An operator of large distribution warehouses stores goods in heavy racks and wants them brought to the packing stations, so that pickers stop walking. It needs a fleet of low, driverless drive units that slip under a rack, lift it and carry it off. They run day and night on indoor concrete that is dry but dusty.

The racks, floor and charging docks exist already. Each rack has four corner legs and a code under its middle. The floor has a grid of codes. A unit must read both with its own centre over or under them. Racks stand close together, so a rack may not turn as it rises or sinks.

The field is fenced, and its gates depend on a radio stop signal. Site technicians look after the fleet. They must be able to change a worn drive wheel with hand tools, and bearings and seals must be types that several makers sell.

The maker builds mobile machinery. It has machining, welding, sheet-metal and assembly shops, and regular suppliers of castings, forgings, extrusions, gears, heat treatment, plastics, rubber, coatings and electronics.

| Target or limit | Value |
|---|---|
| Yearly volume | 1,000 |
| Rack with goods | 1,300 kg; centre up to 1.2 m above the floor and 100 mm off the middle |
| Top speed, loaded | 10 km/h |
| Stop from top speed if power fails | within 3 m |
| Rack's underside | 330 mm above the floor; unit passes at least 20 mm below |
| Clear width between legs | 1,050 mm, both ways |
| Lift | legs at least 40 mm off the floor, within 8 s |
| Floor | 8 mm hollow or hump under any one wheel |
| Own mass | at most 370 kg |
| Charging | 15 minutes in each hour; 48 V, two contacts 34 mm apart, 190 mm up |
| Safety | ISO 3691-4; stops if the radio signal fails, PL d |

The designer's answer:

**1. What the racks and the floor demand**

Rack and unit together weigh up to about 1,630 kg, or 16.0 kN. The top may stand 310 mm high. The legs' inner corners lie 742 mm from the rack's middle (525 × √2). Three cases size the unit: a centred load on a bad floor, a brake stop with the load high and off centre, and the lift.

**2. A body that can spin between four legs**

A plain 900 × 1,320 mm rectangle has corners 799 mm from its centre, so it would strike the legs when it turns on the spot. I make the ends arcs of 660 mm radius about the centre. With 6 mm bumper strips the body sweeps 666 mm and clears the legs by 76 mm. It is 900 mm wide and 305 mm high.

**3. One hollow screw that lifts and lets both cameras see**

- A scissor lift with 600 mm arms that start 60 mm apart in height needs 12.75 kN / 0.1 = 127 kN of push, and its arms cross the middle.
- A slim central screw blocks the view of both codes and has little width against tipping.

I choose a ball screw with a 300 mm ball circle and a 240 mm bore. Two fixed cameras stand inside it, so no cable turns. Its 152 balls of 12 mm are also the disc's bearing.

The lead is 50 mm in two starts, and the stroke of 75 mm takes 540°. While the screw turns, the drive wheels spin the body the other way, so the rack keeps its heading.

- Torque needed: (1,300 + 57 kg) × 9.81 × 0.05 / 2π = 106 N m without friction.
- Torque given: 400 N m rated, from a 750 W motor through 25:1 and 144/18 teeth, 200:1 in all.
- Holding: a ball screw runs back under load, so the motor has a 3 N m brake, 600 N m at the screw.
- Time: 540° at 90°/s is 6 s, and a little more for the creep into each end position.

To save height, the ring gear hangs on a drum round the fixed nut. It climbs along a 106 mm pinion, which is borne at both ends. Screw and nut are 100Cr6 rings, turned, induction hardened, ground and lapped.

**4. Grip that doesn't depend on the floor**

Six wheels on a rigid frame leave a drive wheel hanging over a hollow. Springs lose too: 2.4 kN on each drive wheel makes 4.8 kN, and the empty unit weighs only 3.2 kN, so it would rise off its castors.

So the chassis stands on three pins. Each side has a rocker, with the drive wheel at one end and a front castor at the other. The rear castors share a beam that rolls. With the castors trailing by 30 mm, a drive wheel gets 16.0 × 0.336 × 215/475 = 2.4 kN, loaded and centred. The rockers swing 2° each way (17 mm between wheel and castor) and the beam 1.5° (9 mm between its castors).

The front castors stand 208 mm inboard of the rocker pins, which bends those pins. At 6.4 kN on a castor, the lugs react with 6.4 × 208/78 + 5 = 22 kN. Over 20 mm that gives 290 MPa in a 25 mm pin, so the pins are hardened C45.

The rockers are ductile iron, because only 16 mm of thickness is left beside the tyre.

**5. Wheel drives beside the screw**

A motor in line with the axle would run into the screw. Right-angle 20:1 gearboxes lay the 1.5 kW motors fore and aft.

- Speed: 212 rpm on a 250 mm wheel is 2.78 m/s, or 10 km/h.
- Torque at 1 m/s² with 2 % rolling drag: (1,630 + 320 N) / 2 × 0.125 m = 122 N m a wheel, against 86 rated and 215 peak.
- Brakes: 8 N m × 20 / 0.125 m = 1.28 kN a wheel. Grip at a friction of 0.6 is about 1.5 kN.

Each spindle runs in two 32008 taper roller bearings.

**6. One casting under everything**

The chassis needs 61 bosses, three forked lugs and a well for the nut. A weldment would need each of them placed and welded. One A356 sand casting gives them all, and I estimate it at 56 kg. In iron it would weigh some 90 kg more and break the 370 kg limit. The floor is 18 mm thick so that it feeds the bosses as they freeze. Webs and a keel lead the load from the well to the pins.

**7. Power and signals**

Four 12 V, 50 Ah batteries lie in the rear half, where they also hold the tail down. Power cables run along one side and most signals along the other, tied to sheet ducts. Only the wheel drives' leads flex, with their rockers.

Stop buttons, bumper strips and the radio receiver act on a safety relay. It takes away the drives' enable and the supply to brakes and main contactor.

**8. Making, at 1,000 a year**

- Chassis, arms, beam and disc: cast A356, drafted, with seats and holes machined.
- Gear drum: gravity die cast, since the volume fills a metal mould.
- Ring gear and pinion: C45, hobbed; the pinion hardened.
- Covers, hoods and panels: 4 mm ABS, vacuum formed. The volume is thin for injection tools of this size. The walls lean 2.5° to leave the mould.
- Skirts, brackets, trays and shelf: laser-cut sheet, mostly bent.
- Bought: gearmotors, wheels, castors, bearings, batteries, drives, sensors and safety devices.

**9. Assembly and service**

1. Pin the beam into the chassis, then the rockers, built up on the bench.
2. Fit the lift gearmotor, then nut, balls, screw, drum and ring gear as one unit, then the pinion in its housing.
3. Fit cameras, batteries, ducts and the electronics shelf.
4. Fit panels, skirts, wheels, covers and hoods; the disc goes on last.

With the disc raised, the hoods lift off to free isolator and fuses, and two screws then free a side cover. Five M10 screws then free the wheel, which leaves sideways through a notch in the chassis.

**10. Check against the brief**

Two changes named below are needed whatever the buyer answers, but aren't in the model yet: stronger front castors, and rocker stops sized to catch the body at 2°. So far rubber pads of 80 × 15 × 6 mm end the swing there.

| Target | Verdict |
|---|---|
| 1,300 kg, centred | Not shown on the castors: 2.9 kN on the worst, rated 6.4 kN, but such ratings commonly hold for 4 km/h, so the castors' maker must state the load at 10 km/h; life of the lift's ball races to be tested |
| Centre 1.2 m up, 100 mm forward | Missed: in a brake stop from forward travel, with the rack lifted by 50 mm, 2.30 kN m overturns, or 2.6 with rolling drag; load, batteries and the rest of the body hold with 2.04 + 0.32 + about 0.4. That leaves 6 %, which a brake stronger than 8 N m can use up, so before release the stops that end the rockers' swing must be sized to catch the body at 2° and be tried with the strongest brakes. It then tips only over the front castors, where the load holds with 12.75 × 0.335 = 4.3 kN m against 1,300 × 1.77 × 1.25 = 2.9. The drive wheels may lift as the body is caught, which puts 16.0 / 2 = 8 kN on each front castor. That is above its 6.4 kN, so it must become a stronger type, and arms and pins must be worked out for that blow as well |
| The same, 100 mm sideways | Not shown on the castors: in a brake stop a front castor sees about 5.2 kN plus the rocker's own weight, too much for a 500 kg type with its 4.9 kN. Brakes that lock the wheels, at a friction of 0.6 and with the whole weight on the rocker pins, put (16.0/2 + 12.75 × 0.1/0.509) × (260 + 0.6 × 125)/(475 + 0.6 × 125) = 6.4 kN on it, as a rocker's castor and wheel together bear 0.509/2 m from the middle. So all four castors are a 650 kg type, rated 6.4 kN, which leaves nothing to spare when the wheels lock, and the friction is assumed. The stronger front castors must cover this case too |
| 10 km/h | Met: 4,250 rpm at the motors, which may turn at 4,500 |
| Stop within 3 m | To be tested: 2.56 kN / 1,630 kg = 1.57 m/s², so 2.5 m plus reaction |
| 20 mm under the rack | Met on a level floor: 25 mm. A front castor on an 8 mm hump raises the disc's edge by 5.0 mm, which leaves nothing for tolerances, so the top must come down a little unless the buyer needs the 20 mm only on the level |
| Legs 1,050 mm apart | Met: 75 mm a side straight, 76 mm turning |
| Legs 40 mm up in 8 s | Met: 25 + 40 = 65 mm of stroke takes 5.2 s; the full stroke lifts them 50 mm |
| Rack doesn't turn | To be tested: wheels and lift must keep step |
| Codes read at the centre | Layout met; reading to be tested |
| 8 mm floor faults | Met: 9 mm at the rear castors, 17 mm elsewhere |
| 370 kg | Met: 330 kg |
| 15 minutes' charge | Missed for steady loaded running at top speed: 50 A returns 0.6 kWh, a mean of 0.8 kW, and such running takes 0.9 kW at the wheels. The buyer must tell us the real duty; if it needs more than is returned, batteries and charging current must grow. Charging at 50 A is still to be tested |
| 48 V dock contacts | Met: 34 mm apart, 190 mm up |
| Dust | To be tested: a felt wiper and two panes guard the screw |
| Wheel change with hand tools | Met, once the disc is raised and a jack or hoist takes the weight |
| Bearings and seals from several makers | Met for wheels, pivots and pinion; missed for the lift, whose screw is the disc's bearing and is made to our drawing, like its felt wiper. A catalogue bearing would mean a new lift, so I ask the buyer: may these two stay special if we stock them as spares? |
| ISO 3691-4, PL d | To be assessed; the receiver is PL d |
| 1,000 a year | Processes chosen for it |

Weak spots that stay open:

- The bumper strips are thin and protect people only at a crawl, so safety at speed rests on the fence and the radio stop. If the ISO 3691-4 assessment finds that too little, a safety-rated scanner must be added.
- The drives' peak of 1.72 kN a wheel exceeds the grip, so the controller must limit its ramps to 1 m/s² under a rack.
- In reverse, a brake stop with the load 100 mm toward the rear puts (12.75 × 0.36 + 2.30) / 0.735 / 2 = 4.7 kN of rack load on each rear castor. With the unit's own weight that stays below the rating of 6.4 kN, but it leaves the drive wheels a grip of only about 1.1 kN each. A stop from top speed then has 2.2 kN / 1,630 kg = 1.35 m/s² and takes 2.9 m plus reaction, which misses 3 m if the brakes need more than 0.05 s. So the controller must keep loaded units from reversing at top speed, to which the buyer has yet to agree.
- Load pushes the lift gears together. I estimate 0.27 mm of the 0.41 mm that their backlash allows, still to be tested.

design.py (build123d, millimetres) builds the pieces and their assembly, and ends with product, the parts list, where each made piece names the folder of its shop programs. Its other words: bodies: what moves as one, the first standing still; joins: how the copies of a body hold; joints: a tree, each at 0 in the pose drawn; stops: copies that meet at the end of a range; couples: gears, screws, belts and cables; rolls: how it runs on the floor; cables: drawn only; order: each copy with the way it comes from, and how far; show: about six seconds of the product at work; along: threaded on before the wire is fixed; carries: the load of its use; yearly: how many are made in a year; spec: the ratings, loads, sizes and flows of such a product; drives: what moves each axis; tools: tool points with their payload; unit: two parts of one bought reducer or screw. Part 1 of 4:

FILE: design.py
"""Heavy warehouse drive unit: two drive wheels on rockers, four castors and a hollow ball screw that lifts 1300 kg.

x runs along the wheel axis, the front is toward -y, and the origin lies on the floor under the lift axis.
"""
import bisect
import functools
import math

from build123d import *


# ---------------------------------------------------------------- skin
HALF_W, BULGE = 450, 12  # half the width at the wheels; each side falls back by BULGE toward the corners
END_R = 660  # the ends are arcs about the lift axis
CORNER_X = HALF_W - BULGE
CORNER_Y = math.sqrt(END_R**2 - CORNER_X**2)
CORNER_BLEND = 14  # how far the round corner reaches along side and end
HEM, TOP = 28, 298
DRAFT, WALL, SEAM, FILM = 2.5, 4, 1, 0.1  # FILM: of adhesive
LEAN = math.tan(math.radians(DRAFT))
SHOULDER_WAIST, SHOULDER_CORNER, SHOULDER_END = (12, 10, 0.7), (40, 62, 0.42), (40, 36, 0.7)  # wide, high, and how full the curve is
BROW = TOP - SHOULDER_END[1]  # hoods above, panels below
WINDOW_Y, WINDOW_R = 512, 24  # where the cover ends and a panel begins
HOOD_ANGLE, HOOD_X, HOOD_R, HOOD_BEND = 39.5, 373, 390, 40
TRAY_R, TRAY_STEP, TRAY_SLOPE, TRAY_LIP_R = 416, 285, 14, 8  # the hollow that the disc sinks into
DISH_D, DISH_Z, DISH_HOLE = 816, 263, 424  # under the disc; each side cover carries half of it
COVER_POSTS = [(x, y) for x in (190, -190) for y in (160, -160)]
HOOD_SCREW = (283, 490)
SPOT_D, SPOT_DEEP = 12, 0.6
LENS_X, LENS_Z, LENS_END_R = 194, 226, 32
LENS_ANGLE, LENS_WALL, LENS_FLANGE, LENS_LAP = 27.5, 2.5, 2, 8
LAMP_PITCH, LAMP_DEPTH, LAMP_SIZE = 130, 20, (170, 26)
BUTTON_Z, STOP_X, STOP_POCKET, STOP_FLOOR, STOP_HOLE = 180, 279, (54, 52), 566, 22.3
BUTTON_ANGLES, BUTTON_D, BUTTON_HOLE = (30.7, 32.2, 33.7), 10, 10.2
PORT_Z, PORT_POCKET, PORT_FLOOR, PORT_OPENING, SILL_SCREW_Y = 190, (98, 70), 624, (68, 36), 637  # the screw in the sill is the earth contact
POCKET_R, POCKET_DRAFT, POCKET_EDGE, POCKET_GAUGE, OPENING_R = 7, 4, 3, 22, 5  # a pocket has its size POCKET_GAUGE from its floor
PANE_Z, PANE_OPENING, PANE_LAP, PANE_T = 195, (210, 84), 9, 3
NUMBER_PLATE, NUMBER_CORNERS, NUMBER_ANGLE, NUMBER_Z, NUMBER_SCREW, NUMBER_PILOT = (160, 62, 1.21), (4, 22), -29, 182, (0, 23), 2.4  # corners: below and above
SKIRT_T, SKIRT_TOP, SKIRT_HEMS = 3.04, 104, {"front": HEM, "rear": 40}
WING_TIP, WING_R, SKIRT_CORNER_R, SKIRT_FLAT = 85, 100, 8, 12
WING_CLEATS, WING_CLEAT_IN = (110, 365), 17  # along the wing, and from it to the screw
SLIT, SLIT_Z = (84, 7), 72
BUMPER_Z, BUMPER_ANGLE, BUMPER_SECTION, BUMPER_GROOVE = {"front": 44, "rear": 53}, 39.5, (6, 12), 2.5
SKIRT_SCREW_ANGLES, BUMPER_LEAD_ANGLE, BUMPER_LEAD_HOLE = (-36, -7, 7, 36), 28.5, 8  # under the bumper strip
TAIL_SCREW = (0, 48)  # angle and height: its head looks out under the rear bumper strip
CLEAT_ANGLES, CLEAT_R, CLEAT_W, CLEAT_H, CLEAT_T, CLEAT_Z = (-33, -9, 9, 33), 600, 30, 34, 1.9, 101
PANEL_CLEAT_T, HEM_PIN, HEM_PIN_Z, CLIP_ANGLE = 3.04, (428, 155), 106, 13  # each side cover drops onto two pins

# ---------------------------------------------------------------- disc
DISC_D, DISC_TOP, DISC_T = 824, 300, 12
PAD_ID, PAD_T, PAD_GROOVE, PAD_GROOVE_STEP = 612, 5, (3, 1.5), 30
RING_D, RING_T, OPENING_D, RING_SCREW_PCD, RING_SCREW_FIRST = 408, 4.76, 170, 344, 105
HUB_Z, HUB_D, HUB_FACE_D, DISC_RIBS, DISC_RIB_W = 268, 304, 430, 24, 10
RACK_PANE_D, FLOOR_PANE_D = 200, 110  # they shut the well of screw and cameras against dust

# ---------------------------------------------------------------- lift
BALL_CIRCLE = 300  # 400 would not swing in the lathe
BALL_D, LEAD, STARTS, STROKE = 12, 50, 2, 75  # the grade of the balls is chosen at assembly to set the play
RACE_PITCH = LEAD / STARTS
RACE_GAP, RACE_R, RACE_PLAY = 3, 6.5, 0.03  # from the ball circle to the lands; the flanks are gothic arches that touch the ball at 45 degrees
RACE_ROOT, RACE_HRC, RACE_CASE = (4.2, 6.2), 60, 2.5  # the grease channel between the flanks: wide, and from the ball circle; hardness, and its depth
CIRCUIT_Z, CIRCUITS, BALLS_A_HALF_TURN = 175, 2, 38
RETURN_ANGLE, RETURN_GAP, RETURN_GROOVE_D, RETURN_DEPTH = 15, 0.7, 12.7, 24  # a return reaches past the balls' middle, to RETURN_GAP off the screw's lands
RETURN_SIZE, RETURN_CORNER, RETURN_FLAT, RETURN_FLANGE, RETURN_SCREWS = (78, 68), 10, 165, (106, 5), (46.5, 22)
RETURN_Z, RETURN_WINDOW = CIRCUIT_Z + CIRCUITS * RACE_PITCH / 2, 20
SCREW_Z, SCREW_BORE, SCREW_RELIEF, SCREW_PILOT, SCREW_PCD = (92, 254), 240, (270, 122), (252, 5), 270
PILOT_R = SCREW_PILOT[0] / 2 - 0.1  # of screw and disc in the drum; dowels fix them
DIAMOND_SHANK = 8.02  # 8 p6, pressed into a reamed H7 hole
DIAMOND_HEAD = (7.94, 2, 6)  # of a diamond pin: across its lands, their width, and across its relief; it takes up 0.11 each way between two dowel holes
NUT_Z, NUT_D, NUT_PCD = (150, 246), 346, 329
NUT_SCREW_ANGLES = [side + 22.5 + 27 * k for side in (0, 180) for k in range(6)]
WIPER_D, WIPER_T, WIPER_SQUEEZE, RETAINER_D, RETAINER_T = 314, 4, 1, (300, 370), 6.35
WIPER_LOBE, GREASE_ANGLE, GREASE_WAY = 25, 75, (5, 3)  # half the angle of a lobe; the bores down the screw and out through its land
MODULE, GEAR_TEETH, PINION_TEETH, BACKLASH = 3, 144, 18, 0.15
GEAR_TOP, GEAR_T, GEAR_BORE, GEAR_PCD, GEAR_SCREWS, GEAR_THREAD = 170, 25.4, 360, 396, 8, 16
DRUM_BORE, DRUM_WALL, DRUM_FLANGE = 376, 14, (416, 24)  # the wall is thick enough to feed the flange as it freezes
PINION_ANGLE, PINION_Z, PINION_BORE, PINION_SEAT, PINION_RELIEF = 255, (141, 247), 20, 46, 28
TOP_BEARING, TOP_BEARING_Z, PINION_SHOULDER, TOOTH_LEAD_IN = (35, 47, 7), 250, 38, 2  # ball bearing 6807-2RS
HOUSING_Z, HOUSING_FRONT, HOUSING_BORE, HOUSING_NOSE, HOUSING_LIP, HOUSING_SCREW = (248, 257.5), 10, 64, 58, 43, 32  # the ring gear rises under its cap
LIMIT_SWITCH, LIMIT_SWITCH_AT, LIMIT_SCREWS = (40, 20, 18), (-6, 246), [(-12, 6), (4, 6)]  # it sees the ring gear's teeth over the last 4 mm of the stroke
PINION_DISTANCE = MODULE * (GEAR_TEETH + PINION_TEETH) / 2
LIFT_GEARING = 25
LIFT_MOTOR = dict(box=(84, 82), barrel=(76, 100), frame=80, motor=205, brake=238, encoder=258, shaft=19)  # 80 flange; lengths from the output's axis
LIFT_PAD_Z, LIFT_SPIGOT, LIFT_PCD = 56, (36, 3), 56

# ---------------------------------------------------------------- wheel drives; z runs outward from the gearbox's face
WHEEL_D, WHEEL_W, TRACK, TREAD_T = 250, 80, 772, 20
AXLE_X = 312
WHEEL_Z = (TRACK / 2 - WHEEL_W / 2 - AXLE_X, TRACK / 2 + WHEEL_W / 2 - AXLE_X)
RIM_T, WEB_Z, WHEEL_PILOT, WHEEL_PCD, WHEEL_SCREWS = 10, (90, 102), 60, 82, 5
BEARING, PRESS = (40, 68, 19), 0.03  # tapered roller bearing 32008 X, and the interference of its seats
BEARING_Z, SEAL, SEAL_Z = (14, 45), (50, 68, 8), 65  # lip seal DIN 3760
LOCK_NUT, LOCK_PITCH = (40, 58, 9), 1.5  # KMK 8; it stands clear behind the rocker for a hook spanner
STUB_D, STUB_END, SPINDLE_FLANGE, KEY, KEY_Z = 30, -70, (104, 76), (8, 7, 50), -36  # key DIN 6885
SNOUT, SHOULDER_BORE, SEAT_CHAMFER = (90, 74), 60, 0.8
DRIVE_GEARING = 20
DRIVE_MOTOR = dict(box=(104, 88), barrel=(86, 130), frame=110, motor=270, brake=310, encoder=335, shaft=19)  # 110 flange
GEARBOX_SCREWS, GEARBOX_SEAT, FLANGE_BORE = 42, 38, 62

# ---------------------------------------------------------------- suspension
# Each side has a rocker of its own, which shares its load between a drive wheel and a front castor, and the rear castors are on a beam that rolls.
CASTOR, CASTOR_H, CASTOR_WHEEL, CASTOR_TRAIL, CASTOR_PLATE, CASTOR_SCREWS = (170, 505), 120, (100, 30), 30, (100, 14), 38
PIVOT_X, PIVOT_Y, PIVOT_Z, SWING, ROLL = 378, -260, WHEEL_D / 2, 2, 1.5
PIVOT_W, PIVOT_BOSS, PIVOT_NOTCH, PIVOT_SHOULDER, PIVOT_PLAY = 54, 64, 78, 37, 0.2  # a hub holds two bearings against a shoulder of this bore
PIN_D, PIN_HEAD, PIN_L, PIN_GROOVE = 25, (33, 5), 98, (22, 9, 10)  # groove: across, wide, and from the head
PIVOT_OUTER, PIVOT_INNER = (42, 16), (35.5, 20)  # spherical plain bearing GE 25, ISO 12240-1: across and wide
LUG_GAP, LUG_W, LUG_TOP, LUG_STEP, LUG_LEAD_IN = PIVOT_W + PIVOT_INNER[1] - PIVOT_OUTER[1] + 2 * PIVOT_PLAY, 60, 154, 99, 2  # each pin lies in a forked lug
ROCKER_BACK, ROCKER_HALF, ROCKER_KNEE, ROCKER_CORNER = BEARING_Z[0], 54, -215, 14
TOE_HALF, TOE_Y, TOE_CORNER, TOE_SCREWS, TOE_THREAD = 36, (-380, -471), 8, (21, 23), 25
ROCKER_FACE = [(ROCKER_HALF, 40), (-56, 40), (-70, 30), (-131, 30), (-145, 44), (-168, 44), (-196, 72), (-324, 72), (-352, 44), (TOE_Y[1], 44)]  # (y, z): thin beside the tyre, cranked round the lug
CARRIER_Z, CARRIER_FOOT, CARRIER_HALF, CASTOR_PAD, CASTOR_GRIP = (123, PIVOT_Z + TOE_HALF), 91, 56, 104, 18  # arms and beam: slab, underside of heel and hub, and what lies round a castor
HEEL, ARM_NECK, BEAM_HUB = (36, 78), (250, 264), (144, 64)  # the heel is screwed to the rocker's toe
STOP_PAD, STOP_PAD_R, STOP_PAD_X, STOP_PAD_Y, ROLL_PAD_X = (15, 80, 6), 3, 333, (0, -423), 56

# ---------------------------------------------------------------- chassis
BELLY, FLOOR, RIM_TOP, RIM_IN, RIM_W, RIB_W, CAST_DRAFT, CAST_FILLET = 36, 54, 98, 8, 8, 11, 1.5, 4  # the floor feeds the bosses as they freeze: it is two thirds as thick as their roots
WELL_R, WELL_WALL, DECK_Z, DECK_BORE, SEAT_R, DECK_SHOULDER = 177, 12, 122, 304, 175, 138
WELL_HOLE = (-50, 80, 22)  # angle, height and size of the cameras' cable way
CASTOR_OPENING, WHEEL_NOTCH, SCANNER_NOTCH, LEAD_WINDOW = 196, (342, 128), (96, 62), (26, 622)  # a wheel comes off sideways through its notch
WEB_END, WEB_TOP = 432, 63  # the webs run into the rim
WEBS = [((-220, 220), (-132, 132)), ((-WEB_END, WEB_END), (-188, -80)), ((200, WEB_END), (-330, -80)), ((-WEB_END, -200), (-330, -80))]  # they lead the load from the well to the pivots
CROSS_RIB, CROSS_RIB_TOP, KEEL_W, KEEL_TOP, KEEL_TAIL = (270, -395), 88, 19, 136, 108  # the keel leads it to the beam's pin
KEEL_BLEND = 36  # between the keel's flanks and the well's wall
LIFT_RIB_X, LIFT_RIB_STEP = -120, -280  # a rib beside the lift gearbox ties its pad to the well, so the pinion stays parallel to the ring gear under load
FIXTURE_HOLES = [*((s * x, y) for x, y in ((280, 100), (150, -340), (385, -410), (222, 405)) for s in (1, -1)), (0, 585), (0, -585)]  # they hold the casting on the router
BELLY_PLATE, BELLY_PCD, BELLY_WINDOW = (398, 3.04), 376, 96
POST_AF, POST_STUD, POST_RELIEF, POST_TAP, LONG_POST = 19, (8, 14), (6.2, 2.5), (5, 12), 193

# ---------------------------------------------------------------- electrics
BATTERY, BATTERY_LID, BATTERY_TERMINALS = (197, 165, 170), (1, 22), (72, 55)  # 12 V 50 Ah
BATTERIES = [(-313, 255), (-111, 310), (111, 310), (313, 255)]
RAIL_Z, RAIL_PITCH, TRAY_T, TRAY_LIP, STRAP_W, STRAP_T, STRAP_HOLE = 56, 70, 1.52, 22, 30, 2, 98
BATTERY_PLAY, STRAP_PAD, STRAP_GAP = 1.5, (STRAP_W, 140, 6), 4  # the foam pad is squeezed into the gap
DUCT, DUCT_HOLE_IN, DUCT_PITCH, DUCT_Y, TIE_HOLE = (72, 310, 10.5), 11, 72, 426, 6  # the rear cable duct: inner width, length, height
SIDE_DUCT_X, SIDE_DUCT_Y, SIDE_DUCT_R, SIDE_DUCT_Z, SIDE_DUCT_POST, DUCT_SPACER = (186, 331), 142, 224, 247, (198, 126), 70
CHARGE_AT, CHARGE_Z, MAIN_AT, SWITCH_PITCH = (-365, 420), 56, (-85, -522), 70  # the two contactors
ISOLATOR_AT, ISOLATOR_PITCH, ISOLATOR_T = (304, 430), 84, 6  # its handle lies just under the rear hood, its studs point down
FUSE_BLOCK_AT, FUSE_BLOCK, FUSE_BLOCK_PITCH = (57, MAIN_AT[1]), (165, 54), 153
FUSE_AT, FUSE_SIZE, FUSE_PITCH, HOLDER, HOLDER_PITCH = (0, 473), (81, 22, 1), 61, (110, 24, 41), 98  # the ANL main fuse and its holder, in the rear duct under the hood
CHARGER_FUSE_AT, CHARGER_FUSE, CHARGER_FUSE_PITCH = (-96, FUSE_AT[1]), (60, 16, 22), 50
CHOPPER_AT, CHOPPER_Z, CHOPPER_SIZE, CHOPPER_WAY, CHOPPER_CLAMP = (0, -490), 84, (130, 100, 44), (-2, -356), -26  # its leads drop through the shelf and run straight into its rear strip
RECEIVER_AT, RECEIVER_Z, RECEIVER_SIZE, RECEIVER_SOCKET = (85, -325), 66, (110, 60, 36), (52, 20)  # the field's stop radio; a socket's reach and height
ANTENNA, ANTENNA_ANGLES, ANTENNA_Z = (16, 44, 3), (16, -16), 165  # of the controller and of the stop receiver
SHELF_Z, SHELF_T, SHELF_X, SHELF_Y, SHELF_TONGUE, SHELF_CORNER = 190, 4.76, 410, (-447, -336), (145, -553), 10
SHELF_POSTS, SHORT_POST = [(395, -355), (-395, -355), (0, -400)], 92
UNIT_Y, STRIP = -388, (48, 12)  # how far the terminal strips reach, and the height of their clamps
DRIVES_X, DRIVE_SIZE, RELAY_X, RELAY_SIZE = (-322, -204, -86), (106, 100, 34), 330, (84, 100, 26)
LID_SOCKET, DRIVE_SOCKETS, RELAY_SOCKETS = (16, 10, 2), {"in": (25, 0), "out": (-25, 0), "encoder": (0, 22)}, {"power": (0, -20), "control": (-15, 0)}
POWER_X, POWER_SIZE, CONTROL_X, CONTROL_SIZE, SPACER_H, BOARD_T, BOARD_HOLE_IN = 78, (116, 104), 212, (130, 104), 10, 1.6, 5
SOCKETS = {  # the plugs' places on each board
    "power": {"supply": (-34, -42), "main coil": (-11, -42), "mirror contact": (0, -42), "service": (13, -42), "safety": (35, -42),
              "right brake": (-36, 42), "charge coil": (-12, 42), "lift brake": (12, 42), "left brake": (36, 42), "link": (50, 0), "charger": (-51, 20)},
    "control": {**{name: (22 * k, -42) for k, name in enumerate(("drives", "scanner", "obstacle sensor", "front lamps", "front buttons"), -2)},
                **{name: (22 * k, 42) for k, name in enumerate(("floor camera", "rack camera", "home switch", "rear lamps", "rear buttons"), -2)},
                "link": (-57, 0), "safety": (57, 0), "battery sensor": (-57, 26), "limit switch": (57, 20), "antenna": (6, 5)},
    "lamp": {"in": (35, 0), "out": (-35, 0)},
    "camera": {"in": (38, 0), "out": (-38, 0)},
}
BRACKET_Y, BRACKET_Z, BRACKET_T, BRACKET_SIZE, BRACKET_SCREWS = 572, 119, 3.04, (60, 106, 128), (52, 612)
UNIT_SCREWS, SCANNER_Y, SCANNER_SCREWS, SCANNER_RECESS = (33, 20), 608, 18, (52, 3)  # the recess lies in the chassis' floor
BLOCK, CONTACT_X, CONTACT_HEAD, CONTACT_FLATS, CONTACT_HOLE = (80, 54, 40), 17, (16, 22), (13, 2, 7), 22  # flats: across, from the block, wide
CAMERA_BOARD, CAMERA_POSTS, CAMERA_POST_H, CAMERA_SCREWS, LENS_HOLE = 100, 43, 70, 11.5, 18
HOME_SWITCH_AT, HOME_SWITCH = (0, 141), (30, 18, 53)  # 3 under the lowered screw


# ---------------------------------------------------------------- modelling aids
def polar(r, angle):
    return r * math.cos(math.radians(angle)), r * math.sin(math.radians(angle))


def bolt_circle(count, d, first=0):
    return [polar(d / 2, first + 360 * k / count) for k in range(count)]


def corners(x, y, at=(0, 0)):
    return [(at[0] + u * x, at[1] + v * y) for u, v in ((1, 1), (-1, 1), (-1, -1), (1, -1))]


def board_holes(size, at=(0, 0)):
    return corners(size[0] / 2 - BOARD_HOLE_IN, size[1] / 2 - BOARD_HOLE_IN, at)


def both_ends(points):
    return [*points, *((-x, -y) for x, y in points)]


def nose(r, angle):
    """A place r from the lift axis, `angle` from straight ahead toward +x."""
    return polar(r, angle - 90)


def section(points, radii=None, plane=Plane.XZ):
    """A sketch through points, with the corners that `radii` names by number rounded."""
    with BuildSketch(plane) as sketch:
        area = sum(a[0] * b[1] - a[1] * b[0] for a, b in zip(points, [*points[1:], points[0]]))
        Polygon(*(points if area > 0 else points[::-1]), align=None)
        for k, radius in (radii or {}).items():
            fillet(sketch.vertices().sort_by_distance((*points[k], 0))[0], radius)
    return sketch.sketch


def circles(points, d, plane):
    with BuildSketch(plane) as sketch:
        with Locations(*points):
            Circle(d / 2)
    return sketch.sketch


def oblongs(points, size, radius, plane):
    with BuildSketch(plane) as sketch:
        with Locations(*points):
            RectangleRounded(*size, radius) if radius else Rectangle(*size)
    return sketch.sketch


def rounds(points, d, z0, z1, plane=Plane.XY, mode=Mode.ADD, taper=0):
    extrude(circles(points, d, plane.offset(z0)), z1 - z0, taper=taper, mode=mode)


def blocks(points, size, z0, z1, radius=0, plane=Plane.XY, mode=Mode.ADD, taper=0):
    extrude(oblongs(points, size, radius, plane.offset(z0)), z1 - z0, taper=taper, mode=mode)


def holes(points, d, z0, z1, plane=Plane.XY):
    rounds(points, d, z0, z1, plane, Mode.SUBTRACT)


def tapped(points, size, mouth, end, plane=Plane.XY, mode=Mode.SUBTRACT):
    """Blind threads from mouth to end; the core hole goes three pitches further."""
    floor, core = end + math.copysign(3 * PITCH[size], end - mouth), TAP_DRILL[size] / 2
    hole = Solid.revolve(section([(0, mouth), (size / 2, mouth), (size / 2, end), (core, end), (core, floor), (0, floor)]).face(), 360, Axis.Z)
    add([plane * Pos(x, y) * hole for x, y in points], mode=mode)


def dowelled(points, mouth, end):
    """Reamed holes for 8 mm dowels, which end in the drill's point."""
    way = math.copysign(1, end - mouth)
    hole = Solid.revolve(section([(0, mouth), (4, mouth), (4, end), (3.9, end), (3.9, end + 0.5 * way), (0, end + 2.85 * way)]).face(), 360, Axis.Z)
    add([Pos(x, y) * hole for x, y in points], mode=Mode.SUBTRACT)


def countersunk(points, size, face, plane=Plane.XY):
    """Seats of ISO 10642 heads in a face that looks along the plane's normal."""
    extrude(circles(points, 2.24 * size, plane.offset(face)), -0.62 * size, taper=45, mode=Mode.SUBTRACT)


ORIGIN = [(0, 0)]
PITCH = {3: 0.5, 4: 0.7, 5: 0.8, 6: 1.0, 8: 1.25, 10: 1.5, 12: 1.75}
TAP_DRILL = {3: 2.5, 4: 3.3, 5: 4.2, 6: 5.0, 8: 6.8, 10: 8.5, 12: 10.2}
CLEAR = {3: 3.4, 4: 4.5, 5: 5.5, 6: 6.6, 8: 9, 10: 11, 12: 13.5}
TURN = Rot(0, 0, 180)
ENDS = (Location(), TURN)  # front, rear


# ---------------------------------------------------------------- the skin, and the covers that are cut from it
def end_radius(z, wall=0):
    return END_R - wall - (z - HEM) * LEAN


def skin_ring(waist, corner, end, wall, beside):
    """A closed line round the body through (how far inside the hem's outline, height) at three places; `beside` is the side's inset at the end's height."""
    x, r, blend = CORNER_X - corner[0], END_R - end[0], CORNER_BLEND - 0.4 * wall
    angle = math.degrees(math.asin((CORNER_X - beside) / r) - blend / r)
    side_end = (x + 2 * BULGE * blend / CORNER_Y, math.sqrt(r * r - x * x) - blend, corner[1])
    arc_end = (*polar(r, 90 - angle), end[1])
    edges = []
    for s in (1, -1):
        a, b, c, d = (Vector(s * p[0] * u, s * p[1] * v, p[2]) for p, u, v in ((side_end, 1, -1), (side_end, 1, 1), (arc_end, 1, 1), (arc_end, -1, 1)))
        side = Edge.make_spline([a, Vector(s * (HALF_W - waist[0]), 0, waist[1]), b])
        arc = Edge.make_three_point_arc(c, (0, s * r, end[1]), d)
        way = side % 1
        edges += [side, Edge.make_spline([b, c], [way, arc % 0]), arc, Edge.make_spline([d, Vector(-b.X, b.Y, b.Z)], [arc % 1, Vector(way.X, -way.Y, -way.Z)])]
    return Wire(edges)


def shoulder(size, wall, way):
    """(inset, height) of the point `wall` under a shoulder, `way` (0 to 1) from the side to the top."""
    wide, high, full = size
    edge = (TOP - HEM) * LEAN
    curve = Edge.make_bezier((edge - high * LEAN, TOP - high), (edge, TOP), (edge + wide, TOP), weights=[1, full, 1])
    point, along = curve @ way, curve % way
    return point.X + wall * along.Y, point.Y - wall * along.X


def shoulder_ring(wall, way):
    waist, corner, end = (shoulder(size, wall, way) for size in (SHOULDER_WAIST, SHOULDER_CORNER, SHOULDER_END))
    level = bisect.bisect_left(range(2000), end[1] - 1e-6, key=lambda k: shoulder(SHOULDER_CORNER, wall, k / 2000)[1])
    return skin_ring(waist, corner, end, wall, shoulder(SHOULDER_CORNER, wall, level / 2000)[0])


@functools.cache
def skin(wall=0, foot=HEM):
    """The whole body as one solid, or what lies `wall` inside it."""
    rings, inset = [shoulder_ring(wall, k / 10) for k in range(11)], wall + (foot - HEM) * LEAN
    hem = skin_ring(*[(inset, foot)] * 3, wall, inset)
    return Solid(Shell([Face(hem), *Shell.make_loft([hem, rings[0]], ruled=True).faces(), *Shell.make_loft(rings).faces(), Face(rings[-1])]))


def slope_height(r, wall):
    """How high the hollow's floor lies, or what is `wall` under it."""
    return TRAY_STEP - wall / math.cos(math.radians(TRAY_SLOPE)) + (r - TRAY_R + 1) * math.tan(math.radians(TRAY_SLOPE))


@functools.cache
def tray(wall=0):
    """The hollow that the disc sinks into, with its rounded lip."""
    r, lip, middle = TRAY_R + wall, TOP - wall + 0.2, DISH_HOLE / 2
    points = [(0, slope_height(middle, wall)), (middle, slope_height(middle, wall)), (r - 1, slope_height(r - 1, wall)), (r, lip), (r + 12, lip), (r + 12, TOP + 9), (0, TOP + 9)]
    with BuildPart() as hollow:
        revolve(section(points, {2: 6 + wall, 3: TRAY_LIP_R - wall}), Axis.Z)
    return hollow.part


@functools.cache
def forming_tool(foot=HEM):
    """The inner face of side covers and hoods."""
    return skin(WALL, foot) - tray(WALL)


@functools.cache
def shell():
    return skin() - tray() - forming_tool(HEM - 5)


def hood_outline(grow):
    """The plan of the front hood, `grow` beyond the middle of its seam."""
    knee = (HOOD_X, -HOOD_X / math.tan(math.radians(HOOD_ANGLE)))
    with BuildSketch() as plan:
        add(section([(0, 0), (-knee[0], knee[1]), (-HOOD_X, -END_R - 20), (HOOD_X, -END_R - 20), knee], {1: HOOD_BEND, 4: HOOD_BEND}, Plane.XY))
        Circle(HOOD_R, mode=Mode.SUBTRACT)
        fillet(plan.vertices().sort_by(Axis.Y)[-2:], 8)
        offset(amount=grow)
    return plan.sketch


def side_opening(grow=0):
    """What the rear skirt and panel take out of the cover, seen along the wheel axis."""
    r, top = WING_R + SEAM + grow, SKIRT_TOP + SEAM + grow
    centre = (WING_TIP + math.sqrt(WING_R**2 - (HEM - SKIRT_TOP + WING_R) ** 2), SKIRT_TOP - WING_R)
    y, far = WINDOW_Y - SEAM / 2 - grow, END_R + 20
    with BuildSketch() as view:
        add(section([(centre[0], 5), (far, 5), (far, BROW + grow), (y, BROW + grow), (y, top), (centre[0], top)], {3: WINDOW_R + grow}, Plane.XY))
        with Locations(centre):
            Circle(r)
        with Locations((0, 15)):
            Rectangle(2 * far, 200, align=(Align.CENTER, Align.MAX), mode=Mode.SUBTRACT)
    return view.sketch


def make_side_cover():
    """It stands as the one on the +x side does."""
    with BuildPart() as cover:
        add(shell())
        split(bisect_by=Plane.YZ.offset(DISH_HOLE / 2))
        for end in ENDS:
            extrude(end * Plane.YZ.location * side_opening(), HALF_W + 10, both=True, mode=Mode.SUBTRACT)
            extrude(end * Pos(0, 0, BROW - 6) * hood_outline(SEAM / 2), 60, dir=(0, 0, 1), mode=Mode.SUBTRACT)
        holes(ORIGIN, 2 * HOOD_R, HEM, TOP)
    return cover.part


def dish_face(wall, r):
    """The line from the axis out to r that lies `wall` under the dish's upper face."""
    under = WALL + 2 * FILM + wall
    knee = r - (slope_height(r, under) - DISH_Z + wall) / math.tan(math.radians(TRAY_SLOPE))
    return [(0, DISH_Z - wall), (knee, DISH_Z - wall), (r, slope_height(r, under))]


def make_dish():
    """The half on the +x side. Side cover and hoods lie on its rim."""
    with BuildPart() as dish:
        revolve(section([*dish_face(0, DISH_D / 2), *dish_face(WALL, DISH_D / 2)[::-1]], {1: 30, 4: 30 + WALL}), Axis.Z)
        split(bisect_by=Plane.YZ.offset(SEAM / 2))
        holes(ORIGIN, DISH_HOLE, BROW - 20, TOP)
        holes(COVER_POSTS, CLEAR[6], BROW - 20, TOP)
        holes(COVER_POSTS, SPOT_D, DISH_Z - SPOT_DEEP, TOP)
    return dish.part


HOOD_SCREWS = [(HOOD_SCREW[0], -HOOD_SCREW[1]), (-HOOD_SCREW[0], -HOOD_SCREW[1])]


def make_hood():
    with BuildPart() as hood:
        add(shell())
        extrude(Pos(0, 0, BROW + SEAM / 2) * hood_outline(-SEAM / 2), 60, dir=(0, 0, 1), mode=Mode.INTERSECT)
        holes(HOOD_SCREWS, CLEAR[5], BROW, TOP + 1)
        holes(HOOD_SCREWS, SPOT_D, TOP - SPOT_DEEP, TOP + 1)
    return hood.part


# Panels stand as the front one does: the outside looks along -y, which is the normal of Plane.XZ.
PANEL_FOOT, PANEL_TOP, PANEL_BACK = SKIRT_TOP + SEAM, BROW - SEAM / 2, WINDOW_Y + SEAM / 2
STOP_RECESS = ((STOP_X, BUTTON_Z), STOP_POCKET, STOP_FLOOR)
PORT_RECESS = ((0, PORT_Z), PORT_POCKET, PORT_FLOOR)


def cone(wall, z0, z1):
    return section([(0, z0), (end_radius(z0, wall), z0), (end_radius(z1, wall), z1), (0, z1)])


def on_skin(angle, z, wall=0):
    """A plane on the front wall: its normal looks outward, x runs to the right and y upward."""
    return Plane((*nose(end_radius(z, wall), angle), z), x_dir=(*polar(1, angle), 0), z_dir=(*nose(1, angle), LEAN))


def panel_form(recesses, wall, margin=0):
    """All that lies `wall` behind a panel's face."""
    with BuildPart() as form:
        revolve(cone(wall, PANEL_FOOT - margin - 5, PANEL_TOP + margin + 5), Axis.Z)
        split(bisect_by=Plane.XZ.offset(PANEL_BACK - margin - 5))
        for at, size, floor in recesses:
            flare = 2 * 60 * math.tan(math.radians(POCKET_DRAFT))
            bottom = [side + 2 * wall - 2 * (POCKET_GAUGE + wall) * math.tan(math.radians(POCKET_DRAFT)) for side in size]
            loft([oblongs([at], bottom, POCKET_R + wall, Plane.XZ.offset(floor - wall)),
                  oblongs([at], [side + flare for side in bottom], POCKET_R + wall + flare / 2, Plane.XZ.offset(floor - wall + 60))], mode=Mode.SUBTRACT)
            face = form.faces().filter_by(GeomType.CONE).sort_by(SortBy.AREA)[-1]
            fillet(face.inner_wires().sort_by_distance((at[0], -floor, at[1]))[0].edges(), POCKET_EDGE + WALL - wall)
    return form.part


def lens_notch(hand):
    """What a lens takes out of a panel, seen from outside; hand is 1 on the right."""
    points = [(LENS_X, LENS_Z), (HALF_W, LENS_Z), (HALF_W, BROW + 10), (LENS_X, BROW + 10)]
    return section([(hand * x, z) for x, z in points], {0: LENS_END_R}, Plane.XY)


def panel(recesses, opening):
    with BuildPart() as wall:
        add(panel_form(recesses, 0))
        add(panel_form(recesses, WALL, 5), mode=Mode.SUBTRACT)
        blocks([(0, (PANEL_FOOT + PANEL_TOP) / 2)], (2 * HALF_W, PANEL_TOP - PANEL_FOOT), PANEL_BACK, END_R, plane=Plane.XZ, mode=Mode.INTERSECT)
        for hand in (1, -1):
            extrude(Plane.XZ * lens_notch(hand), END_R, dir=(0, -1, 0), mode=Mode.SUBTRACT)
        blocks([opening[0]], opening[1], PANEL_BACK, END_R, OPENING_R, Plane.XZ, Mode.SUBTRACT)
        holes([STOP_RECESS[0]], STOP_HOLE, PANEL_BACK, END_R, Plane.XZ)
        for angle in BUTTON_ANGLES:
            holes(ORIGIN, BUTTON_HOLE, -WALL - 2, 2, on_skin(angle, BUTTON_Z))
        holes([NUMBER_SCREW], NUMBER_PILOT, -WALL - 1, 1, NUMBER_PLANE)
    return wall.part


NUMBER_PLANE = on_skin(NUMBER_ANGLE, NUMBER_Z)
FRONT_PANEL = ([STOP_RECESS], ((0, PANE_Z), PANE_OPENING))
REAR_PANEL = ([STOP_RECESS, PORT_RECESS], ((0, PORT_Z), PORT_OPENING))
SILL_Z = PORT_Z - PORT_POCKET[1] / 2 - (SILL_SCREW_Y - PORT_FLOOR - POCKET_GAUGE) * math.tan(math.radians(POCKET_DRAFT))
SILL = Plane(Pos(0, -SILL_SCREW_Y, SILL_Z) * Rot(POCKET_DRAFT, 0, 0))


def make_front_panel():
    return panel(*FRONT_PANEL)


def make_rear_panel():
    with BuildPart() as wall:
        add(panel(*REAR_PANEL))
        holes(ORIGIN, CLEAR[4], -WALL - 1, 1, SILL)
    return wall.part


PANE_SIZE = (PANE_OPENING[0] + 2 * PANE_LAP, PANE_OPENING[1] + 2 * PANE_LAP)
PANE_R = 647


def make_sensor_pane():
    """Infrared-clear black acrylic, bent hot and bonded behind the front panel's opening."""
    half = math.degrees(PANE_SIZE[0] / 2 / PANE_R)
    with BuildPart() as pane:
        strip = oblongs([(0, PANE_R - PANE_T / 2)], (PANE_SIZE[1], PANE_T), 0, Plane((0, 0, -PANE_R), x_dir=(0, -1, 0), z_dir=(-1, 0, 0)))
        for way in (1, -1):
            revolve(strip, Axis((0, 0, -PANE_R), (0, way, 0)), half)
    return pane.part


NUMBER_R, NUMBER_FACE = round(end_radius(NUMBER_Z)) + 2, FILM + NUMBER_PLATE[2]


def number_plate_outline(half):
    below, above = NUMBER_CORNERS
    return section(corners(half, NUMBER_PLATE[1] / 2), {0: above, 1: above, 2: below, 3: below}, Plane.XY)


def make_number_plate():
    """Rolled to the panel's curve; it carries the unit's number in the fleet."""
    length, high, t = NUMBER_PLATE
    with BuildPart() as plate:
        rounds([(0, -NUMBER_R)], 2 * NUMBER_R, -high, high, Plane.XZ)
        holes([(0, -NUMBER_R)], 2 * (NUMBER_R - t), -high, high, Plane.XZ)
        extrude(number_plate_outline(NUMBER_R * math.sin(length / 2 / NUMBER_R)), 10, both=True, mode=Mode.INTERSECT)
        holes([NUMBER_SCREW], CLEAR[3], -2 * t, t)
    return plate.part


LENS_MID = (LENS_Z + BROW) / 2
LAMP_SCREWS = [(LAMP_PITCH / 2, 0), (-LAMP_PITCH / 2, 0)]
LENS_AXIS = Axis((0, 0, -end_radius(LENS_MID)), (0, 1, 0))  # the lift axis, as a lens sees it


def lens_plane(hand):
    return Plane((*nose(end_radius(LENS_MID), hand * LENS_ANGLE), LENS_MID), x_dir=(*polar(1, hand * LENS_ANGLE), 0), z_dir=(*nose(1, hand * LENS_ANGLE), 0))


def lens_sweep(line):
    """A section of (height, depth under the skin) points, swept along the lens."""
    with BuildPart() as band:
        face = section([(y, -depth - y * LEAN) for y, depth in line], plane=Plane.YZ)
        revolve(face.rotate(LENS_AXIS, -15), LENS_AXIS, 30)
    return band.part


LENS_HALF = (PANEL_TOP - LENS_Z - SEAM / 2) / 2
LENS_SEAT = WALL + FILM  # the flange lies behind the panel
LENS_BACK = [(-40, LENS_SEAT + LENS_FLANGE), (-LENS_HALF + 2.2, LENS_SEAT + LENS_FLANGE), (-LENS_HALF + 2.5, LENS_WALL), (40, LENS_WALL)]
LENS_FRONT = [(40, 0), (-LENS_HALF + 0.5, 0), (-LENS_HALF + 0.2, LENS_SEAT), (-40, LENS_SEAT)]


def lens_bosses():
    rounds(LAMP_SCREWS, 5.8, -LAMP_DEPTH, -4.5, taper=-0.6)
    rounds(LAMP_SCREWS, 2.35, -LAMP_DEPTH, -LAMP_DEPTH + 12, mode=Mode.SUBTRACT, taper=0.6)


def lens_outline(hand):
    """The prism that bounds a lens; hand is 1 on the right."""
    r = end_radius(LENS_Z)
    inner, outer = (r * math.sin(angle - math.radians(LENS_ANGLE)) for angle in (math.asin((LENS_X + 2) / r), math.acos((PANEL_BACK + 4) / r)))
    tab, low = (inner + LENS_END_R + 2, outer - 22), -LENS_HALF - LENS_LAP
    points = [(inner, -LENS_HALF), (tab[0], -LENS_HALF), (tab[0], low), (tab[1], low), (tab[1], -LENS_HALF), (outer, -LENS_HALF), (outer - 2, LENS_HALF), (inner, LENS_HALF)]
    with BuildPart() as prism:
        extrude(section([(hand * x, y) for x, y in points], {0: LENS_END_R, 6: LENS_END_R}, Plane.XY.offset(-18)), 20, dir=(0, 0, 1), taper=1)
    return prism.part


def lens(hand):
    with BuildPart() as part:
        add(lens_sweep(LENS_BACK + LENS_FRONT))
        add(lens_outline(hand), mode=Mode.INTERSECT)
        lens_bosses()
    return part.part


def make_right_lens():
    return lens(1)


def make_left_lens():
    return lens(-1)


# Skirts stand as the front one does.
WING_START = (HALF_W - 0.4, -WING_TIP)
SKIRT_LEAD = SKIRT_FLAT + 5  # from the end of the rolled arc to the corner
SKIRT_HALF_ANGLE = math.degrees(math.asin(CORNER_X / END_R) - math.atan(SKIRT_LEAD / END_R))
SKIRT_CORNER = nose(math.hypot(END_R, SKIRT_LEAD), math.degrees(math.asin(CORNER_X / END_R)))
WING_WAY = (Vector(SKIRT_CORNER) - Vector(WING_START)).normalized()
SKIRT_SCREWS = {end: [(angle, z) for angle in SKIRT_SCREW_ANGLES] + [TAIL_SCREW] * (end == "rear") for end, z in BUMPER_Z.items()}


def radial(angle, z, r=END_R):
    """An upright plane on the front arc that looks outward."""
    return Plane((*nose(r, angle), z), x_dir=(*polar(1, angle), 0), z_dir=(*nose(1, angle), 0))


def wing_profile(hem):
    """A skirt seen along the wheel axis, in (distance from the axle, height)."""
    centre = (WING_TIP + math.sqrt(WING_R**2 - (HEM - SKIRT_TOP + WING_R) ** 2), SKIRT_TOP - WING_R)
    knee, far = CORNER_Y - 12, END_R + 10
    with BuildSketch() as view:
        with BuildLine():
            Polyline((centre[0], SKIRT_TOP), (far, SKIRT_TOP), (far, hem), (knee, hem), (WING_TIP, HEM))
            RadiusArc((WING_TIP, HEM), (centre[0], SKIRT_TOP), WING_R)
        make_face()
    return view.sketch


def skirt(end):
    (x, y), back = nose(END_R, SKIRT_HALF_ANGLE), Vector(WING_START) - WING_WAY * 40
    with BuildPart() as band:
        with BuildSketch():
            with BuildLine():
                Polyline((x, y), SKIRT_CORNER, back, (-back.X, back.Y), (-SKIRT_CORNER[0], SKIRT_CORNER[1]), (-x, y))
                ThreePointArc((-x, y), (0, -END_R), (x, y))
            make_face()
            fillet([v for v in vertices() if abs(v.Y - SKIRT_CORNER[1]) < 0.1], SKIRT_CORNER_R + SKIRT_T)
            offset(amount=-SKIRT_T, mode=Mode.SUBTRACT)
        extrude(amount=SKIRT_TOP + 1, dir=(0, 0, 1))
        extrude(TURN * Plane.YZ.location * wing_profile(SKIRT_HEMS[end]), HALF_W + 10, both=True, mode=Mode.INTERSECT)
        for angle, z in SKIRT_SCREWS[end]:
            holes(ORIGIN, CLEAR[4], -5, 1, radial(angle, z))
            countersunk(ORIGIN, 4, 0, radial(angle, z))
        holes(ORIGIN, BUMPER_LEAD_HOLE, -5, 1, radial(BUMPER_LEAD_ANGLE, BUMPER_Z[end]))
        if end == "front":  # the laser scanner looks out through this slit
            blocks([(0, SLIT_Z)], SLIT, END_R - 10, END_R + 1, SLIT[1] / 2 - 0.5, Plane.XZ, Mode.SUBTRACT)
    return band.part


def make_front_skirt():
    return skirt("front")


def make_rear_skirt():
    return skirt("rear")


def angle_strip(foot, leg, width, t, lean=0):
    """Bent sheet: the foot lies on z = 0 toward -x, and the leg's outer face rises from the origin, leaning over the foot."""
    tip = Vector(-leg * math.sin(math.radians(lean)), leg * math.cos(math.radians(lean)))
    inside = tip - Vector(polar(t, lean))
    points = [(-foot, 0), (0, 0), (tip.X, tip.Y), (inside.X, inside.Y), (-t / math.tan(math.radians(45 - lean / 2)), t), (-foot, t)]
    extrude(section(points, {1: bend_radius(t) + t, 4: bend_radius(t)}), width / 2, both=True)


def bend_radius(t):
    return math.ceil(1.25 * t)


PANEL_CLEAT_OUT = end_radius(CLEAT_Z, WALL) - 0.25
PANEL_CLEAT_FOOT, WING_CLEAT_FOOT = PANEL_CLEAT_OUT - CLEAT_R + 10, WING_CLEAT_IN + 9


def make_panel_cleat():
    with BuildPart() as cleat:
        angle_strip(PANEL_CLEAT_FOOT, CLEAT_H, CLEAT_W, PANEL_CLEAT_T, DRAFT)
        holes([(CLEAT_R - PANEL_CLEAT_OUT, 0)], CLEAR[5], 0, PANEL_CLEAT_T)
    return cleat.part


HEM_SLOPE = math.degrees(math.atan(2 * BULGE * HEM_PIN[1] / CORNER_Y**2))  # of the side, seen from above
HEM_CLEAT_IN = HALF_W - BULGE * (HEM_PIN[1] / CORNER_Y) ** 2 - WALL - (HEM_PIN_Z - HEM) * LEAN - 2 * FILM - HEM_PIN[0]  # from its leg to the pin
HEM_CLEAT_FOOT, HEM_PINS = HEM_CLEAT_IN + 10, corners(*HEM_PIN)
HEM_CLEATS = [end * Pos(HEM_PIN[0], s * HEM_PIN[1], HEM_PIN_Z) * Rot(0, 0, s * HEM_SLOPE) * Pos(HEM_CLEAT_IN, 0) for end in ENDS for s in (1, -1)]


def make_hem_cleat():
    """Reaches from a side cover's wall over a pin of the chassis."""
    with BuildPart() as cleat:
        angle_strip(HEM_CLEAT_FOOT, CLEAT_H, CLEAT_W, CLEAT_T, DRAFT)
        holes([(-HEM_CLEAT_IN, 0)], CLEAR[8], 0, CLEAT_T)
    return cleat.part


def make_wing_cleat():
    with BuildPart() as cleat:
        angle_strip(WING_CLEAT_FOOT, CLEAT_H, CLEAT_W, CLEAT_T)
        holes([(-WING_CLEAT_IN, 0)], CLEAR[5], 0, CLEAT_T)
    return cleat.part


def wing_cleat_place(hand, along):
    point = Vector(WING_START) + WING_WAY * along
    out = Vector(-WING_WAY.Y, WING_WAY.X)
    point -= out * SKIRT_T
    return Plane((hand * point.X, point.Y, CLEAT_Z + CLEAT_T), x_dir=(hand * out.X, out.Y, 0), z_dir=(0, 0, -1)).location


WING_CLEAT_PLACES = [wing_cleat_place(hand, along) for hand in (1, -1) for along in WING_CLEATS]
WING_SCREWS = both_ends([tuple((place * Pos(-WING_CLEAT_IN, 0)).position)[:2] for place in WING_CLEAT_PLACES])
PANEL_SCREWS = both_ends([nose(CLEAT_R, angle) for angle in CLEAT_ANGLES])


# ---------------------------------------------------------------- chassis
def axle(hand):
    """The frame of a wheel drive: z outward along the axle, x downward; hand is 1 on the +x side."""
    return Rot(0, 0, 90 - 90 * hand) * Pos(AXLE_X, 0, WHEEL_D / 2) * Rot(0, 90, 0)


def rib(a, b, z0, top, width=RIB_W):
    middle, run = (Vector(a) + Vector(b)) / 2, Vector(b) - Vector(a)
    blocks(ORIGIN, (run.length + width, width), z0, top, width / 2 - 0.5, Plane(middle, x_dir=run, z_dir=(0, 0, 1)), taper=CAST_DRAFT)


def based(size, z0, top):
    """The size at z0 of a drafted boss that is `size` across at its top."""
    return size + 2 * (top - z0) * math.tan(math.radians(CAST_DRAFT))


def chassis_plan(inset, z):
    x, r = CORNER_X - inset, END_R - inset
    y = math.sqrt(r * r - x * x)
    with BuildSketch(Plane.XY.offset(z)) as plan:
        with BuildLine():
            for s in (1, -1):
                ThreePointArc((s * x, -s * y), (s * (HALF_W - inset), 0), (s * x, s * y))
                ThreePointArc((s * x, s * y), (0, s * r), (-s * x, s * y))
        make_face()
        fillet(vertices(), 45 - inset)
    return plan.sketch


PINION_AT = polar(PINION_DISTANCE, PINION_ANGLE)
LIFT_SCREWS = [(PINION_AT[0] + x, PINION_AT[1] + y) for x, y in bolt_circle(4, LIFT_PCD, 45)]
NUT_SCREWS, NUT_DOWELS = [polar(NUT_PCD / 2, a) for a in NUT_SCREW_ANGLES], bolt_circle(2, NUT_PCD, 90)
CASTORS = both_ends([(CASTOR[0], -CASTOR[1]), (-CASTOR[0], -CASTOR[1])])
LUGS = [Pos(PIVOT_X, PIVOT_Y), Pos(-PIVOT_X, PIVOT_Y) * TURN, Pos(0, CASTOR[1]) * Rot(0, 0, 90)]  # of both rockers and the beam; x runs along the pin toward its head
LUG_FLOORS = [*[PIVOT_Z - ROCKER_HALF - 4] * 2, CARRIER_FOOT - 4]
PIVOTS = [Plane(lug * Pos(0, 0, PIVOT_Z) * Rot(0, 90, 0)) for lug in LUGS]
SET_SCREWS = [tuple((lug * Pos(PIN_L / 2 - PIN_GROOVE[2], 0)).position)[:2] for lug in LUGS]


def stop_rails(x, y, underside, lever, angle):
    """Places and height of two rails, whose pads are met after `angle`."""
    return [(x, y), (-x, y)], round(underside - lever * math.tan(math.radians(angle)) - STOP_PAD[2], 1)


STOP_RAILS = [*(stop_rails(STOP_PAD_X, y, PIVOT_Z - half, abs(y - PIVOT_Y) + STOP_PAD[1] / 2, SWING) for y, half in zip(STOP_PAD_Y, (ROCKER_HALF, TOE_HALF))),
              stop_rails(ROLL_PAD_X, CASTOR[1], CARRIER_FOOT, ROLL_PAD_X + STOP_PAD[0] / 2, ROLL)]  # under the rockers' snouts, their toes, and the beam
STRAP_SCREWS = [(x, y + s * STRAP_HOLE) for x, y in BATTERIES for s in (1, -1)]

SWITCH_SCREWS = [(CHARGE_AT[0], CHARGE_AT[1] + s * SWITCH_PITCH / 2) for s in (1, -1)]
ISOLATOR_POSTS = [(ISOLATOR_AT[0] + s * ISOLATOR_PITCH / 2, ISOLATOR_AT[1]) for s in (1, -1)]
CHOPPER_SCREWS, RECEIVER_SCREWS = board_holes(CHOPPER_SIZE, CHOPPER_AT), board_holes(RECEIVER_SIZE, RECEIVER_AT)
BRACKET_FEET = both_ends([(s * BRACKET_SCREWS[0], -BRACKET_SCREWS[1]) for s in (1, -1)])
BELLY_SCREWS, DUCT_POSTS, SIDE_DUCT_POSTS = bolt_circle(6, BELLY_PCD, 30), [(s * DUCT_PITCH / 2, DUCT_Y) for s in (1, -1)], corners(*SIDE_DUCT_POST)
ISOLATOR_Z = DISH_Z - WALL
BOSSES = [  # places, diameter, height of the machined top, thread or None for a dowel, its depth
    (COVER_POSTS + ISOLATOR_POSTS, 24, DISH_Z - WALL - LONG_POST, 8, 16),
    (both_ends(HOOD_SCREWS), 22, TOP - WALL - LONG_POST, 8, 16),
    (SHELF_POSTS + DUCT_POSTS, 22, SHELF_Z - SHORT_POST, 8, 16),
    (SIDE_DUCT_POSTS, 22, SIDE_DUCT_Z - DUCT_SPACER - SHORT_POST, 8, 16),
    (PANEL_SCREWS, 20, CLEAT_Z, 5, 12),
    (WING_SCREWS, 16, CLEAT_Z, 5, 12),
    (BRACKET_FEET, 20, BRACKET_Z, 6, 15),
    (STRAP_SCREWS, 24, RAIL_Z, 6, 12),
    (SWITCH_SCREWS, 22, CHARGE_Z, 5, 13),
    (CHOPPER_SCREWS, 16, CHOPPER_Z, 4, 11),
    (RECEIVER_SCREWS, 16, RECEIVER_Z, 4, 11),
    (HEM_PINS, 18, HEM_PIN_Z, None, 12),
]
RAILS = [(x + k * RAIL_PITCH, y) for x, y in BATTERIES for k in (-1, 0, 1)]
SKIRT_PAD_R, SPOTFACE = END_R - SKIRT_T, {12: (20, 2), 10: (18, 2), 8: (15, 4)}  # across and deep
BELLY_THREAD, SKIRT_THREAD, INGATE_PAD = 11, 10, 72  # the casting is poured through a pad in the middle of its tail
NOSE_PADS, NOSE_PAD_TOP, DOWEL_DEEP = [end + angle for end in (0, 180) for angle in SKIRT_SCREW_ANGLES], 68, 12
UNDER_SCREWS = [(LIFT_SCREWS, 8, BELLY, LIFT_PAD_Z), (NUT_SCREWS, 10, DECK_Z, NUT_Z[0])]  # places, size, from, to


def well_section(stock=0):
    lean = math.tan(math.radians(CAST_DRAFT))
    inner, outer, bore = WELL_R + (DECK_Z - BELLY) * lean, WELL_R + WELL_WALL, DECK_BORE / 2
    return section([(inner, BELLY), (WELL_R, DECK_Z), (bore, DECK_Z), (bore + 1, NUT_Z[0] + stock), (SEAT_R, NUT_Z[0] + stock), (SEAT_R + 0.5, DECK_SHOULDER),
                    (outer, DECK_SHOULDER), (outer + (DECK_SHOULDER - BELLY) * lean, BELLY)], {1: 3, 5: 4, 6: 6})


def keel_root():
    """The plan of the keel where it widens into the well's wall."""
    outer = WELL_R + WELL_WALL
    with BuildSketch() as plan:
        Circle(outer)
        Rectangle(KEEL_W - 1, outer + KEEL_BLEND, align=(Align.CENTER, Align.MIN))
        fillet(vertices().filter_by_position(Axis.Y, WELL_R, outer), KEEL_BLEND)
        Circle(WELL_R + WELL_WALL / 3, mode=Mode.SUBTRACT)
        Rectangle(KEEL_W + 2 * KEEL_BLEND, END_R, align=(Align.CENTER, Align.MIN), mode=Mode.INTERSECT)
    return plan.sketch


def chassis_casting(stock=0):
    """One sand casting, with `stock` on the faces that are machined."""
    with BuildPart() as casting:
        extrude(chassis_plan(RIM_IN, BELLY), RIM_TOP - BELLY, dir=(0, 0, 1), taper=CAST_DRAFT)
        extrude(chassis_plan(RIM_IN + RIM_W + 1.6, RIM_TOP), RIM_TOP - FLOOR, dir=(0, 0, -1), taper=CAST_DRAFT, mode=Mode.SUBTRACT)
        fillet([e for e in casting.edges().filter_by_position(Axis.Z, FLOOR - 0.01, FLOOR + 0.01) if e.geom_type != GeomType.LINE], CAST_FILLET)
        holes(ORIGIN, 2 * WELL_R + WELL_WALL, BELLY, FLOOR)
        revolve(well_section(stock), Axis.Z)
        foot = FLOOR - 2
        with BuildPart():  # webs
            for (x0, x1), (y0, y1) in WEBS:
                blocks([((x0 + x1) / 2, (y0 + y1) / 2)], (x1 - x0, y1 - y0), foot, WEB_TOP, 10, taper=CAST_DRAFT)
            holes(ORIGIN, 2 * WELL_R + WELL_WALL, foot, WEB_TOP)
        with BuildPart():  # ribs
            rib((-CROSS_RIB[0], CROSS_RIB[1]), CROSS_RIB, foot, CROSS_RIB_TOP)
            rib((0, WELL_R + WELL_WALL), (0, DUCT_Y), foot, KEEL_TOP, KEEL_W)
            extrude(Pos(0, 0, foot) * keel_root(), KEEL_TOP - foot, taper=CAST_DRAFT)
            rib((0, DUCT_Y - KEEL_W), (0, CASTOR[1] - PIN_L / 2), foot, KEEL_TAIL, KEEL_W - 1)
            rib((LIFT_RIB_X, -math.sqrt((WELL_R + WELL_WALL)**2 - LIFT_RIB_X**2)), (LIFT_RIB_X, LIFT_RIB_STEP), foot, KEEL_TOP, KEEL_W)
            rib((LIFT_RIB_X, LIFT_RIB_STEP + KEEL_W), (LIFT_RIB_X, CROSS_RIB[1]), foot, CROSS_RIB_TOP)
        with BuildPart():  # rails of batteries and stop pads, pivot lugs, and the pads of lift drive and skirts
            blocks(RAILS, (14, 2 * STRAP_HOLE - 20), foot, RAIL_Z + stock, 5, taper=CAST_DRAFT)
            for points, top in STOP_RAILS:
                blocks(points, [based(side + 1, foot, top) for side in STOP_PAD[:2]], foot, top + stock, 4, taper=CAST_DRAFT)
            for lug in LUGS:  # with stock under the pin's head
                blocks([(1, 0)], (based(PIN_L + 2, foot, LUG_TOP), based(LUG_W, foot, LUG_TOP)), foot, LUG_TOP + stock, 8, Plane(lug), taper=CAST_DRAFT)
            blocks([(s * (PIVOT_X + PIN_L / 2 - 4), PIVOT_Y) for s in (1, -1)], (24, LUG_W), foot, RIM_TOP - 2, 4, taper=CAST_DRAFT)
            rounds([PINION_AT], LIFT_PCD + 20, foot, LIFT_PAD_Z + stock, taper=CAST_DRAFT)
            for angle, width in (*((angle, 26) for angle in NOSE_PADS), (180, INGATE_PAD)):
                blocks([(SKIRT_PAD_R - 6.5, 0)], (19, width), BELLY, NOSE_PAD_TOP, 4, Plane.XY.rotated((0, 0, angle - 90)), taper=CAST_DRAFT)
        with BuildPart():  # bosses
            for points, d, top, _, _ in BOSSES:
                rounds(points, based(d, foot, top), foot, top + stock, taper=CAST_DRAFT)
        rounds(CASTORS, CASTOR_OPENING, BELLY, FLOOR + 1, mode=Mode.SUBTRACT, taper=-2)
        blocks([(s * HALF_W, 0) for s in (1, -1)], (2 * (HALF_W - WHEEL_NOTCH[0]), 2 * WHEEL_NOTCH[1]), BELLY, RIM_TOP + 1, 4, mode=Mode.SUBTRACT, taper=-CAST_DRAFT)
        rounds(both_ends([nose(LEAD_WINDOW[1], BUMPER_LEAD_ANGLE)]), LEAD_WINDOW[0], BELLY, FLOOR + 6, mode=Mode.SUBTRACT, taper=-2)
        rounds([(0, -SCANNER_Y)], SCANNER_RECESS[0], FLOOR - SCANNER_RECESS[1], FLOOR + 1, mode=Mode.SUBTRACT, taper=-10)
        blocks([(0, -END_R + 8)], (SCANNER_NOTCH[0], 30), SCANNER_NOTCH[1], RIM_TOP + 1, 2, mode=Mode.SUBTRACT, taper=-3)
    return casting.part


def skirt_holes():
    """(plane on the pad's face, thread or None for the bumper's lead) at both ends."""
    return [(Plane(turn * radial(*place, SKIRT_PAD_R).location), size) for turn, end in zip(ENDS, ("front", "rear"))
            for place, size in (*((screw, 4) for screw in SKIRT_SCREWS[end]), ((BUMPER_LEAD_ANGLE, BUMPER_Z[end]), None))]


WELL_HOLE_PLANE = radial(WELL_HOLE[0] + 90, WELL_HOLE[1], WELL_R + WELL_WALL + 3)
